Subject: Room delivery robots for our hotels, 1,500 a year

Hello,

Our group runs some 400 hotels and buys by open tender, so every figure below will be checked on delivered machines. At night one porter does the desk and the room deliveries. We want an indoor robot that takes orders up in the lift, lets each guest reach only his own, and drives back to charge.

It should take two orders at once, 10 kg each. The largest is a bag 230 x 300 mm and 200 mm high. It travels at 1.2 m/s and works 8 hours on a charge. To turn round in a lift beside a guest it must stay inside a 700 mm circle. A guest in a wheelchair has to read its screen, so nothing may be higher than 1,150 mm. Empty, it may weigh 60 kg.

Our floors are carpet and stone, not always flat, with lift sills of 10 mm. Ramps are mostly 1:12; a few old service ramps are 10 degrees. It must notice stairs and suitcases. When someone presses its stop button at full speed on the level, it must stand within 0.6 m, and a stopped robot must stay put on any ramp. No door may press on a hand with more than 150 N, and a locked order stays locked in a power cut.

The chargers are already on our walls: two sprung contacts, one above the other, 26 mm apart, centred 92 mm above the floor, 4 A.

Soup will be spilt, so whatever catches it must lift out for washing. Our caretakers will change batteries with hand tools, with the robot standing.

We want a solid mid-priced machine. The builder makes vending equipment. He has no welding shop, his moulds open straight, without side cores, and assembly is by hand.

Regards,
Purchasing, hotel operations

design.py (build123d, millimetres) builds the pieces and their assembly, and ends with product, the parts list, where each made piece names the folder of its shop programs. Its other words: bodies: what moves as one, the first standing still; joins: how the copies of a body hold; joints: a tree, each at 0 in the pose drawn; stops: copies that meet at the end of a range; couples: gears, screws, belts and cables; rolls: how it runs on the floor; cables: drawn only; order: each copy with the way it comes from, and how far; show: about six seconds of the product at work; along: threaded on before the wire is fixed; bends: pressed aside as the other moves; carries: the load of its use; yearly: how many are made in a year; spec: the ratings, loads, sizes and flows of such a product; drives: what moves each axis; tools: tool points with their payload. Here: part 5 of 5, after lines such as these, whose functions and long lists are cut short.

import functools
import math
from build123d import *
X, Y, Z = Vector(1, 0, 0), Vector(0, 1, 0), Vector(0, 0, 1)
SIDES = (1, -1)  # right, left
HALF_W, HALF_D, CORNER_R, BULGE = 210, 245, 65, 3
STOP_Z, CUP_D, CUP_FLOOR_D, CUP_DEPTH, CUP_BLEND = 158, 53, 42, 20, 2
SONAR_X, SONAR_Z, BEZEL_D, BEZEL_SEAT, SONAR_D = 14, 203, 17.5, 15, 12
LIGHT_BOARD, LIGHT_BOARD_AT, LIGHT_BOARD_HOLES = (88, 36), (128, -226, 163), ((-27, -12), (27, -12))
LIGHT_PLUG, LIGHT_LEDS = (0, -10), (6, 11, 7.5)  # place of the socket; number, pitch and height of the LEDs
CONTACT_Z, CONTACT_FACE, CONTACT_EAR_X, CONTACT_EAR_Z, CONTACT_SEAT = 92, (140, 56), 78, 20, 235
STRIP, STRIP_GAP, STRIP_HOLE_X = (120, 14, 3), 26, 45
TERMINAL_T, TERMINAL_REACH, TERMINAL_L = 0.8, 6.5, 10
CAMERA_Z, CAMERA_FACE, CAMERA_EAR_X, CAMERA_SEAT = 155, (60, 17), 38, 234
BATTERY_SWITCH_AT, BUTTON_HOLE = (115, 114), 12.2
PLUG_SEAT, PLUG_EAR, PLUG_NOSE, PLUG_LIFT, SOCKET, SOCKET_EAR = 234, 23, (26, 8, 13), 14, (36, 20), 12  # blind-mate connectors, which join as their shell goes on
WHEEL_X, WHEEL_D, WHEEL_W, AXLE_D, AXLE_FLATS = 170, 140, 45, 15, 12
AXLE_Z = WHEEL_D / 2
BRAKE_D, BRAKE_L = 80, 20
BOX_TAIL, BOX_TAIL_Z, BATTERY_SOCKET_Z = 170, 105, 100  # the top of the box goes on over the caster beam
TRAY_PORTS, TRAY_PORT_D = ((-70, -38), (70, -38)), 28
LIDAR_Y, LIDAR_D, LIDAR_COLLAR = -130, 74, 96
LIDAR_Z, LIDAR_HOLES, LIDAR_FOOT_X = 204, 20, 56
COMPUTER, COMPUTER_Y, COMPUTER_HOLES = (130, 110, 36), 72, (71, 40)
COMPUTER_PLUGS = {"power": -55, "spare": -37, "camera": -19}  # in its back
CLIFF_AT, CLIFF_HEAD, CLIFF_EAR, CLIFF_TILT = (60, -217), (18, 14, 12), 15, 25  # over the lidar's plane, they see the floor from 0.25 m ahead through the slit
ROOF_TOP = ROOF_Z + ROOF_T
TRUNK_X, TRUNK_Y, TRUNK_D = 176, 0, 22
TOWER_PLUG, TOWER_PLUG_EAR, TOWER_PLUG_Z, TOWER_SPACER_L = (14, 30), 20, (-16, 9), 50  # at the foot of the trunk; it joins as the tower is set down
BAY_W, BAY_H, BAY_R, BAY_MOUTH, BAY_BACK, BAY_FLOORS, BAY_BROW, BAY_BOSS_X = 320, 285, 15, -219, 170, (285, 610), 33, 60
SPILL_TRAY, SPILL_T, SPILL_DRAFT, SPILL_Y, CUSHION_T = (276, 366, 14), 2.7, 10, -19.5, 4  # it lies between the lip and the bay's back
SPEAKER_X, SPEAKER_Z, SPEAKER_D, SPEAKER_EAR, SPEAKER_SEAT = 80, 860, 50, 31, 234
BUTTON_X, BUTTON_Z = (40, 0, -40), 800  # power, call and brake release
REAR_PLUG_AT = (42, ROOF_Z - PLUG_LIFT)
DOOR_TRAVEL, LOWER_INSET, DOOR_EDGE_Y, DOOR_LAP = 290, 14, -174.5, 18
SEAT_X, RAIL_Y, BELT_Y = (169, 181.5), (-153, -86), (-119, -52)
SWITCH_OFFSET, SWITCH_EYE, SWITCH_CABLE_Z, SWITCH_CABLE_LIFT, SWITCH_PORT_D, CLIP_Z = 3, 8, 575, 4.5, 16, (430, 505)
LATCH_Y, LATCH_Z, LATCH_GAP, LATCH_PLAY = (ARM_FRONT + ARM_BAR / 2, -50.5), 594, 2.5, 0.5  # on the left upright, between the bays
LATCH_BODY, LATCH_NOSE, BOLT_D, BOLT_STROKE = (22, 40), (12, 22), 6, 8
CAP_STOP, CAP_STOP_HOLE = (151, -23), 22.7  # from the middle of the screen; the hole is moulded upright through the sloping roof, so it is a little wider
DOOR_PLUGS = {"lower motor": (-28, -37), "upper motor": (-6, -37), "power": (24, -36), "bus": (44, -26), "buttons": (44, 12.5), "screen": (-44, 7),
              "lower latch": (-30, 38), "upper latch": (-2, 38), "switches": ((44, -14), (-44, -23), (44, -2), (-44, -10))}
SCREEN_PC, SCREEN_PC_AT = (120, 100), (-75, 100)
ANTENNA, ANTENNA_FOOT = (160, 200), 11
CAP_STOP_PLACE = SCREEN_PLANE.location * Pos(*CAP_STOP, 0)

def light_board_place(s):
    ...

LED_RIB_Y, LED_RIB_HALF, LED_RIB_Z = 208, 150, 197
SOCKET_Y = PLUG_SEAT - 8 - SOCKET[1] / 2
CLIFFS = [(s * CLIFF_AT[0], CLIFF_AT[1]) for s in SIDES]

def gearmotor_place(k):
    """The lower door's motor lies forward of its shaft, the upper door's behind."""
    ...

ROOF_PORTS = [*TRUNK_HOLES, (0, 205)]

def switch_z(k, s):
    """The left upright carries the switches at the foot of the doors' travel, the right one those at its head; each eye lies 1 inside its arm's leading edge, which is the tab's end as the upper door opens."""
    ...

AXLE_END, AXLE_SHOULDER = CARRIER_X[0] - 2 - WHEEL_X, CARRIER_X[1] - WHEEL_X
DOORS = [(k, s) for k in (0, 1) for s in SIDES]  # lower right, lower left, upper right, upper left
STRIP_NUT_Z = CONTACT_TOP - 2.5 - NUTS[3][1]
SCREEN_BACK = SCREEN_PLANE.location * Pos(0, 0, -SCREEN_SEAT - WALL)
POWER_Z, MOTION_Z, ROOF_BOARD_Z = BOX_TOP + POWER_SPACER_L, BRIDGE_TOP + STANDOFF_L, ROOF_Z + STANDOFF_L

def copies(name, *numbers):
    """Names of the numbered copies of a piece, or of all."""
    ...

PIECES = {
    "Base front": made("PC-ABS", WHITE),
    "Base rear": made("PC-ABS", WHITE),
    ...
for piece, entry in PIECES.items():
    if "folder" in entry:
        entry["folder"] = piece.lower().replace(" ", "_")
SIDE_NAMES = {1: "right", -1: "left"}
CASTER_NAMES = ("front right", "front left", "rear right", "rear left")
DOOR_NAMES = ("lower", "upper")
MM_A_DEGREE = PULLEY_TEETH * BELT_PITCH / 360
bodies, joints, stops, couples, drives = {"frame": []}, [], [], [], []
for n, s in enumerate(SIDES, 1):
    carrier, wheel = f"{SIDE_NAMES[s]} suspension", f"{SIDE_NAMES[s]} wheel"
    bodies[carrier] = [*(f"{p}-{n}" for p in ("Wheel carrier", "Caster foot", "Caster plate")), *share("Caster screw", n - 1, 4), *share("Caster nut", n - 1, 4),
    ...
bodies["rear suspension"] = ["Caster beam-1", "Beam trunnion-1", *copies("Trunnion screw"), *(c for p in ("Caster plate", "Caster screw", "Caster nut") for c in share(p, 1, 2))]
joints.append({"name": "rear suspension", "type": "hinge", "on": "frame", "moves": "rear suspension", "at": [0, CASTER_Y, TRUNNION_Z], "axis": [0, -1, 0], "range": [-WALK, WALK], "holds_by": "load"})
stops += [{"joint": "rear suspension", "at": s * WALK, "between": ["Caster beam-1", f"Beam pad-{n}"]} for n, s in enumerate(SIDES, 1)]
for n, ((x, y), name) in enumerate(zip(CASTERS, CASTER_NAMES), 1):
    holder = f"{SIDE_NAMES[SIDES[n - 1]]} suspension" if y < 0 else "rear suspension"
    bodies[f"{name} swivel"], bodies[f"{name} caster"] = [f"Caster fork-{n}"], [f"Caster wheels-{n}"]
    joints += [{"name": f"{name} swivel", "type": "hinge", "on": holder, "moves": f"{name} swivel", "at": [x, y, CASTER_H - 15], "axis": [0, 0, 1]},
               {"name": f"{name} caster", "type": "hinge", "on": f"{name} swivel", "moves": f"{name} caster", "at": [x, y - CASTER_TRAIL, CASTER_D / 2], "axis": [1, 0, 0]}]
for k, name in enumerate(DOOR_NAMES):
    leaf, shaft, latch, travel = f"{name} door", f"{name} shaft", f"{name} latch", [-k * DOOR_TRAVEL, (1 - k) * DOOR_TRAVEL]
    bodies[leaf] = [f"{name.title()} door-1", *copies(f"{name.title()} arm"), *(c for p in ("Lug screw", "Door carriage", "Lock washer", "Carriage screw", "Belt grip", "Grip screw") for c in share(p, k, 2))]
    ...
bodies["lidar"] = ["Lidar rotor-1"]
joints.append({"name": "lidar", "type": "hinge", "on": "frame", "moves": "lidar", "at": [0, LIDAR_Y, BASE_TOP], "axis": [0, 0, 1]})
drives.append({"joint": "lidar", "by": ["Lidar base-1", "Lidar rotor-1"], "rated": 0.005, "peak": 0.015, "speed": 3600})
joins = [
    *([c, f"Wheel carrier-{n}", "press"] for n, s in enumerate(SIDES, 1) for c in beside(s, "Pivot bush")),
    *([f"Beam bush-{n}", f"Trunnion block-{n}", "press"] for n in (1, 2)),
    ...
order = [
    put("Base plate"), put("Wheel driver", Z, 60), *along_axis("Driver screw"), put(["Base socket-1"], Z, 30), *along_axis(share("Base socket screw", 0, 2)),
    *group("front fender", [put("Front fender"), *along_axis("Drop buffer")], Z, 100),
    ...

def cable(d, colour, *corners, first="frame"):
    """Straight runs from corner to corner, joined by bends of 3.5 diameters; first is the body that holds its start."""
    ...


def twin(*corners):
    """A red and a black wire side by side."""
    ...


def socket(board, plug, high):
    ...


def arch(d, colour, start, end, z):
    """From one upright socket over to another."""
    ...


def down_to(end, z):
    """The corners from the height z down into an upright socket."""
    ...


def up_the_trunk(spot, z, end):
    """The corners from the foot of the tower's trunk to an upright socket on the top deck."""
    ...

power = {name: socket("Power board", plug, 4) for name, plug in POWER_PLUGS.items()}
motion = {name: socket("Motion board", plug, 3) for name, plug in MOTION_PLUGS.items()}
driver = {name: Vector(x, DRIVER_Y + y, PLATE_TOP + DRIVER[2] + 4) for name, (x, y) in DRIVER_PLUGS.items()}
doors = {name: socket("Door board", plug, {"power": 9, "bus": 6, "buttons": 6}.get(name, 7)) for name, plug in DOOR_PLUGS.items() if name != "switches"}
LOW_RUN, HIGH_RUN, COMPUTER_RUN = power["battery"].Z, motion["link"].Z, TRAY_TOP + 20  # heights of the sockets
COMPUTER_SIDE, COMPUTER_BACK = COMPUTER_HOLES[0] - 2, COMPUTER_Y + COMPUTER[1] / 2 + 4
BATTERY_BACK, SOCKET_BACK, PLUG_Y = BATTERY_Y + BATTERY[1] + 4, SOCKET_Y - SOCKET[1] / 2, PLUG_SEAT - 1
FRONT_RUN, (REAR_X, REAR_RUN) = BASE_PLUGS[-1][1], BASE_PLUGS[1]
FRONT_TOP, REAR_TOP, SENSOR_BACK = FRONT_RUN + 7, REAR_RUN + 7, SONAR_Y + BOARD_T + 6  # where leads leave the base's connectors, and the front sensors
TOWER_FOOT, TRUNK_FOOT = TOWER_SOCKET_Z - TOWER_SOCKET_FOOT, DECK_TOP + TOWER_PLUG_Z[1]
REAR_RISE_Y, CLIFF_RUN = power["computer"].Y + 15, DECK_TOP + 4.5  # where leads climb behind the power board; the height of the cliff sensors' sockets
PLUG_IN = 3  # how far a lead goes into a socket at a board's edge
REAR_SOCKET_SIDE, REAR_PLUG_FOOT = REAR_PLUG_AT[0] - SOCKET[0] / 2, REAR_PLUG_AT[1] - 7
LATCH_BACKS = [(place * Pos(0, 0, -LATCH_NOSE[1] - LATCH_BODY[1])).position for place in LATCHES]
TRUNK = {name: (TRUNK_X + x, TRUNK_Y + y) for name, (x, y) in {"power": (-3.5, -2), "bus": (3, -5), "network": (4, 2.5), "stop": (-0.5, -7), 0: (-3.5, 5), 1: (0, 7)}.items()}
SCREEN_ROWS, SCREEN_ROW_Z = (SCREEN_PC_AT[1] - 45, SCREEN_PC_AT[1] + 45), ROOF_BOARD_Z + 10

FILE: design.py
ROOF_PORT_Y = ROOF_PORTS[2][1]
TERMINAL_X, TERMINAL_Y = TERMINAL_REACH - STRIP_HOLE_X, CONTACT_SEAT + STRIP_NUT_Z - TERMINAL_L

# Rails
#   Battery, 25.2 V: 24 A peak through a 30 A fuse; the battery switch opens the pack's own protection switch.
#     The charging strips feed it 4 A through a 10 A fuse and two diodes, so they are dead off the dock.
#   Drive, 25.2 V: behind two relays in series. Each pair of contacts, one in each stop button and in series, feeds the wheel driver's quick-stop input and a timer (2.2 uF, 330k and a comparator),
#     which drops one relay after 0.97 s; by then the wheels stand and the doors have backed off. A timer draws 12 mA as the button is released.
#     The motion board can drop either relay. After a reset it closes K1, precharges the rail, closes K2, and sees from the rail's voltage if one has welded.
#     Door bridges 2 x 0.64 A and brakes 2 x 0.26 A through a 3 A fuse. The motion board lifts the brakes only while the wheels are driven; without this rail their springs hold.
#     The wheel driver draws 20 A at most, and gives each motor 10.5 A rated and 19 A peak.
#   Auxiliary, 25.2 V, 5 A fuse: both 12 V converters, which the power button switches, and the brakes while the release button is held, so that the stopped robot can be pushed.
#   12 V base, 3 A, from the power board: navigation computer 1.3 A, lights 0.4 A, relay coils 0.15 A, cliff and depth sensors 0.12 A, motion board.
#   12 V tower, 3 A, from the door board: screen computer 0.7 A, display 0.3 A, one latch at a time 0.5 A, end switches 40 mA.
#   5 V: lidar and depth camera from the computer's USB, 0.9 A; ultrasonic sensor from the motion board. 3.3 V: controllers and door encoders.
# Loads
#   Hub motors with their Hall sensors and encoders: wheel driver, one 6 mm cable each, out of the hollow axle. Their brakes: power board J9 and J10. Quick stop: J8.
#   Door motors with their encoders: door board J5 and J6, one 4 mm cable each. End switches: J7 to J10. Latches with their bolt switches: J11 and J12.
#   Through the base front's plug: front stop button to power board J3; ultrasonic sensor, depth sensor and front lights to motion board J5. Rear light: motion board J6.
#   Through the base rear's plug: charging strips to power board J7, battery switch to the battery, depth camera to the navigation computer, which also has the lidar.
#   Through the tower's plug: power board J5 and motion board J4 to the door board, the cliff sensors, and the network cable between the two computers.
#     The cap's stop button also comes this way, and is spliced in series with the front one at the plug of J3.
#   Through the rear shell's plug: speakers to the screen computer, which also has display and antennas; power, call and release buttons to door board J4.
#   CAN joins motion board, wheel driver, depth and cliff sensors and door board. A bump trips the interrupt of the motion board's accelerometer, and the wheels stop.
cables = [
    cable(7, "red", (power["battery"].X, BATTERY_BACK, BATTERY_SOCKET_Z), (power["battery"].X, BATTERY_BACK + 26, BATTERY_SOCKET_Z), (power["battery"].X, BATTERY_BACK + 26, LOW_RUN), power["battery"]),
    cable(7, "red", power["driver"], *down_to(driver["power"], LOW_RUN)),
    cable(3, "yellow", power["driver stop"] + Y * PLUG_IN, *down_to(driver["stop"], LOW_RUN)),

    cable(4, "red", power["computer"], *((COMPUTER_PLUGS["power"], y, z) for y, z in ((REAR_RISE_Y, LOW_RUN), (REAR_RISE_Y, COMPUTER_RUN), (COMPUTER_BACK, COMPUTER_RUN)))),
    cable(4.5, "grey", power["link"], (power["link"].X, 10, LOW_RUN), *((TRAY_PORTS[0][0], motion["link"].Y, z) for z in (LOW_RUN, HIGH_RUN)), motion["link"]),
    *(cable(6, "black", (s * (WHEEL_X + AXLE_END), 0, AXLE_Z), (s * 68, 0, AXLE_Z), (s * 68, -25, 108), *down_to(driver[name], 108), first=f"{name} suspension")
      for s, name in SIDE_NAMES.items()),
    *(cable(3, "black", (s * 130, BRAKE_D / 2, AXLE_Z), (s * 130, 60, AXLE_Z), (s * 82, 60, AXLE_Z), (s * 82, 8, 143), (power[f"{name} brake"].X, 8, 143),
            power[f"{name} brake"] - Y * 11, power[f"{name} brake"] + Y * PLUG_IN, first=f"{name} suspension") for s, name in SIDE_NAMES.items()),
    cable(3, "green", motion["driver"], (68, motion["driver"].Y, HIGH_RUN), (68, motion["driver"].Y, 142), *down_to(driver["bus"], 142)),
    cable(3, "grey", motion["computer"] + X * PLUG_IN, (-84, motion["computer"].Y, HIGH_RUN), (-84, COMPUTER_Y - 22, COMPUTER_RUN), (-COMPUTER_SIDE, COMPUTER_Y - 22, COMPUTER_RUN)),
    cable(3.5, "black", (-LIDAR_D / 2 - 3, LIDAR_Y, LIDAR_Z + 5), (-92, LIDAR_Y, LIDAR_Z + 5), (-92, COMPUTER_Y, COMPUTER_RUN), (-COMPUTER_SIDE, COMPUTER_Y, COMPUTER_RUN)),
    # From the chassis to the base front's socket, and on from its plug
    cable(4, "yellow", power["stop"], (power["stop"].X, -165, LOW_RUN), (power["stop"].X, -165, FRONT_RUN), (power["stop"].X, -SOCKET_BACK, FRONT_RUN)),
    cable(5, "grey", motion["front"] + Y * PLUG_IN, (0, -180, HIGH_RUN), (8, -180, FRONT_RUN), (8, -SOCKET_BACK, FRONT_RUN)),
    cable(4, "yellow", *down_to((0, -PLUG_Y, FRONT_TOP), 85)[::-1], (0, -200, 110), (0, -200, STOP_Z - 13)),
    *(cable(3, "grey", (s * SONAR_X, SENSOR_BACK, SONAR_Z), (s * SONAR_X, -211, SONAR_Z), (s * 26, -211, 178), (s * 26, -211, 115), *down_to((s * 6, -PLUG_Y, FRONT_TOP), 82)) for s in SIDES),
    *(wire for s in SIDES for wire in twin(
            (light_board_place(s) * Pos(*LIGHT_PLUG, -7)).position, (s * LIGHT_BOARD_AT[0], -208, LIGHT_BOARD_AT[2] + LIGHT_PLUG[1]), (s * 50, -208, 148),
            *down_to((s * 13, -PLUG_Y, FRONT_TOP), 76))),
    # From the chassis to the base rear's socket, and on from its plug
    *(cable(3.5, colour, power["charge"] - X * 2.5 * e - Y * 7, (power["charge"].X - 2.5 * e, 206 - 3 * e, LOW_RUN), *down_to((REAR_X + 11, SOCKET_Y - 5 - 2.5 * e, REAR_TOP), 140))
      for e, colour in zip(SIDES, ("black", "red"))),
    cable(4, "black", *((COMPUTER_PLUGS["camera"], y, z) for y, z in ((COMPUTER_BACK, COMPUTER_RUN), (160, COMPUTER_RUN), (SOCKET_Y - 5, 184))), *down_to((REAR_X, SOCKET_Y - 5, REAR_TOP), 184)),
    *twin(*((power["battery"].X, y, BATTERY_SOCKET_Z - 15) for y in (BATTERY_BACK, 198)), (-20, 198, REAR_RUN), (-50, SOCKET_BACK + 3, REAR_RUN), (REAR_X + SOCKET[0] / 2, SOCKET_BACK + 3, REAR_RUN)),
    *(cable(3.5, colour, *((TERMINAL_X, y, CONTACT_Z + e * STRIP_GAP / 2) for y in (TERMINAL_Y, 214)), *down_to((REAR_X + 10 - 2.5 * e, PLUG_Y - 2, REAR_TOP), 156))
      for e, colour in zip(SIDES, ("black", "red"))),
    cable(4, "black", (-CAMERA_FACE[0] / 2, CAMERA_SEAT - 8, CAMERA_Z), (-90, CAMERA_SEAT - 8, CAMERA_Z), *down_to((REAR_X - 3, PLUG_Y - 2, REAR_TOP), CAMERA_Z)),
    *twin(*((BATTERY_SWITCH_AT[0], y, BATTERY_SWITCH_AT[1]) for y in (HALF_D - 18, 219)), (BATTERY_SWITCH_AT[0], 219, 134), (90, PLUG_Y + 4, 134), *down_to((REAR_X - 12, PLUG_Y + 4, REAR_TOP), 134)),
    *twin(motion["rear light"] - Y * PLUG_IN, (motion["rear light"].X, 10, HIGH_RUN), (95, 10, HIGH_RUN), (125, 150, HIGH_RUN), (168, 182, 205), (168, LED_RIB_Y + 3, 205),
          (LED_RIB_HALF - 5, LED_RIB_Y + 3, 205)),
    # From the chassis to the tower's socket, and on from its plug
    cable(6, "red", power["tower"], (128, power["tower"].Y, LOW_RUN), (128, power["tower"].Y, 196), *down_to((*TRUNK["power"], TOWER_FOOT), 196)),
    cable(3.5, "green", motion["tower"], (130, motion["tower"].Y, HIGH_RUN), *down_to((*TRUNK["bus"], TOWER_FOOT), HIGH_RUN)),
    cable(4.5, "blue", (COMPUTER_SIDE, COMPUTER_Y - 22, COMPUTER_RUN), (100, COMPUTER_Y - 22, COMPUTER_RUN), (135, TRUNK["network"][1] + 8, 186), *down_to((*TRUNK["network"], TOWER_FOOT), 186)),
    cable(3, "yellow", power["stop"] + X * 4.5, (power["stop"].X + 4.5, 15, LOW_RUN), (8, -5, LOW_RUN + 9.5), (74, -34, LOW_RUN + 9.5), (74, -34, 200), (140, -10, 203),
          *down_to((*TRUNK["stop"], TOWER_FOOT), 203)),
    cable(3, "yellow", (*TRUNK["stop"], TRUNK_FOOT), (*TRUNK["stop"], 965), (CAP_STOP[0], -70, 965), (CAP_STOP_PLACE * Pos(0, 13, -25)).position),
    cable(6, "red", (*TRUNK["power"], TRUNK_FOOT), *up_the_trunk(TRUNK["power"], 960, doors["power"])),
    cable(3, "green", (*TRUNK["bus"], TRUNK_FOOT), *up_the_trunk(TRUNK["bus"], 968, doors["bus"])),
    cable(4.5, "blue", (*TRUNK["network"], TRUNK_FOOT), *up_the_trunk(TRUNK["network"], 976, (SCREEN_PC_AT[0], SCREEN_ROWS[0], SCREEN_ROW_Z))),
    *(cable(3, "grey", (x, y + CLIFF_HEAD[1] / 2, CLIFF_RUN), (x, y + 60, CLIFF_RUN), (105, TRUNK_Y - 5 * s, CLIFF_RUN), (TRUNK_X - TOWER_PLUG[0] / 2, TRUNK_Y - 5 * s, CLIFF_RUN))
      for s, (x, y) in zip(SIDES, CLIFFS)),
    cable(3, "violet", LATCH_BACKS[0], LATCH_BACKS[0] + X * 14, *((LATCH_BACKS[0].X + 14, y, LATCH_Z - 12) for y in (-150, TRUNK["power"][1])),
          (-TRUNK["power"][0], TRUNK["power"][1], LATCH_Z - 12), *up_the_trunk((-TRUNK["power"][0], TRUNK["power"][1]), 968, doors["lower latch"])),
    cable(3, "violet", LATCH_BACKS[1], LATCH_BACKS[1] + X * 14, (LATCH_BACKS[1].X + 14, TRUNK["bus"][1], LATCH_Z),
          (-TRUNK["bus"][0], TRUNK["bus"][1], LATCH_Z), *up_the_trunk((-TRUNK["bus"][0], TRUNK["bus"][1]), 983, doors["upper latch"])),
    *(cable(3, "orange", *((s * (SEAT_X[k] + SWITCH_CABLE_LIFT), BELT_Y[k] + SWITCH_OFFSET, z) for z in (switch_z(k, s) - 12 * s, SWITCH_CABLE_Z)),
            (s * (148 + 5 * k), BELT_Y[k] + SWITCH_OFFSET, SWITCH_CABLE_Z), (s * (148 + 5 * k), TRUNK[k][1], SWITCH_CABLE_Z + 4 - 8 * k), (s * TRUNK[k][0], TRUNK[k][1], SWITCH_CABLE_Z + 4 - 8 * k),
            *up_the_trunk((s * TRUNK[k][0], TRUNK[k][1]), 945 + 4 * k, socket("Door board", plug, 7))) for (k, s), plug in zip(DOORS, DOOR_PLUGS["switches"])),
    *(arch(4, "black", (gearmotor_place(k) * Pos(0, 75.5, 17)).position, doors[f"{name} motor"], 963) for k, name in enumerate(DOOR_NAMES)),
    arch(3, "red", doors["screen"], (SCREEN_PC_AT[0] + 54, doors["screen"].Y, ROOF_BOARD_Z + 14), 952),
    cable(4, "black", (-100, SCREEN_ROWS[0], SCREEN_ROW_Z), (-100, SCREEN_ROWS[0], 955), (-40, -66, 955), (SCREEN_BACK * Pos(-40, 30, -7)).position),
    *(cable(3, colour, start, (start.X, start.Y, 952), (x, ROOF_PORT_Y + 5, 952), (x, ROOF_PORT_Y + 5, REAR_PLUG_AT[1] + x), (REAR_SOCKET_SIDE, ROOF_PORT_Y + 5, REAR_PLUG_AT[1] + x))
      for colour, start, x in (("grey", Vector(-45, SCREEN_ROWS[1], SCREEN_ROW_Z), -2), ("yellow", doors["buttons"], 2))),
    *(wire for s in SIDES for wire in twin(
            (REAR_PLUG_AT[0] + 12 * s, PLUG_SEAT, REAR_PLUG_FOOT), (REAR_PLUG_AT[0] + 12 * s, PLUG_SEAT, 880), (REAR_PLUG_AT[0] + 12 * s, ROOF_PORT_Y, 874),
            (s * SPEAKER_X, ROOF_PORT_Y, SPEAKER_Z), (s * SPEAKER_X, SPEAKER_SEAT - 12, SPEAKER_Z))),
    *(cable(3, "yellow", *((REAR_PLUG_AT[0] - 4 + x / 12, PLUG_SEAT, z) for z in (REAR_PLUG_FOOT, 840)), (x, ROOF_PORT_Y, BUTTON_Z + 22),
            (x, ROOF_PORT_Y, BUTTON_Z), (x, HALF_D - 18, BUTTON_Z)) for x in BUTTON_X),
    *(cable(2, "black", (s * ANTENNA[0], ANTENNA[1], ROOF_TOP - ANTENNA_FOOT), (s * ANTENNA[0], ANTENNA[1], 893), (2 * s, ROOF_PORT_Y - 5, 893), (2 * s, ROOF_PORT_Y - 5, 942),
            (-90 + 10 * s, SCREEN_ROWS[1], 942), (-90 + 10 * s, SCREEN_ROWS[1], SCREEN_ROW_Z)) for s in SIDES),
]

BAY_LOAD = 10  # kg in each bay

product = {
    "name": "Hotel delivery robot",
    "yearly": 1500,
    "pieces": PIECES,
    "bodies": bodies,
    "joins": joins,
    "joints": joints,
    "stops": stops,
    "couples": couples,
    "drives": drives,
    "bends": [[f"Brush strip-{n}", f"Upper arm-{n}"] for n in (1, 2)],
    "rolls": {"along": [0, -1, 0], "wheels": [["right wheel", "Tyre-1"], ["left wheel", "Tyre-2"], *([f"{name} caster", f"Caster wheels-{n}"] for n, name in enumerate(CASTER_NAMES, 1))]},
    "tools": [{"on": f"Bay liner-{n}", "at": [0, SPILL_Y, z], "payload_kg": BAY_LOAD} for n, z in enumerate(BAY_FLOORS, 1)],
    "carries": [{"on": [c], "newtons": 9.81 * BAY_LOAD} for c in copies("Bay liner")],
    "cables": cables,
    "order": order,
    "show": [
        {"light": True, "seconds": 0.3},
        {"move": {"roll": -400, "lidar": 720}, "seconds": 1.2},
        {"move": {"lower latch": BOLT_STROKE, "lidar": 810}, "seconds": 0.15},
        {"move": {"lower shaft": DOOR_TRAVEL / MM_A_DEGREE, "lidar": 1440}, "seconds": 1.1},
        {"move": {"lower shaft": 0, "lidar": 2070}, "seconds": 1},
        {"move": {"lower latch": 0, "upper latch": BOLT_STROKE, "lidar": 2160}, "seconds": 0.15},
        {"move": {"upper shaft": -DOOR_TRAVEL / MM_A_DEGREE, "lidar": 2880}, "seconds": 1.1},
        {"move": {"upper shaft": 0, "lidar": 3510}, "seconds": 1},
        {"move": {"upper latch": 0, "lidar": 3600}, "seconds": 0.15},
    ],
    "spec": {"size": [2 * HALF_W, 2 * HALF_D, 1000], "grams": 45000, "volts": 25.2, "watts": 60, "run_hours": 8,
             "work": [{"drive": f"{name} shaft", "by": "motor", "out": f"{name} door", "travel": DOOR_TRAVEL, "newtons": 25, "rated": 400} for name in DOOR_NAMES]},
}
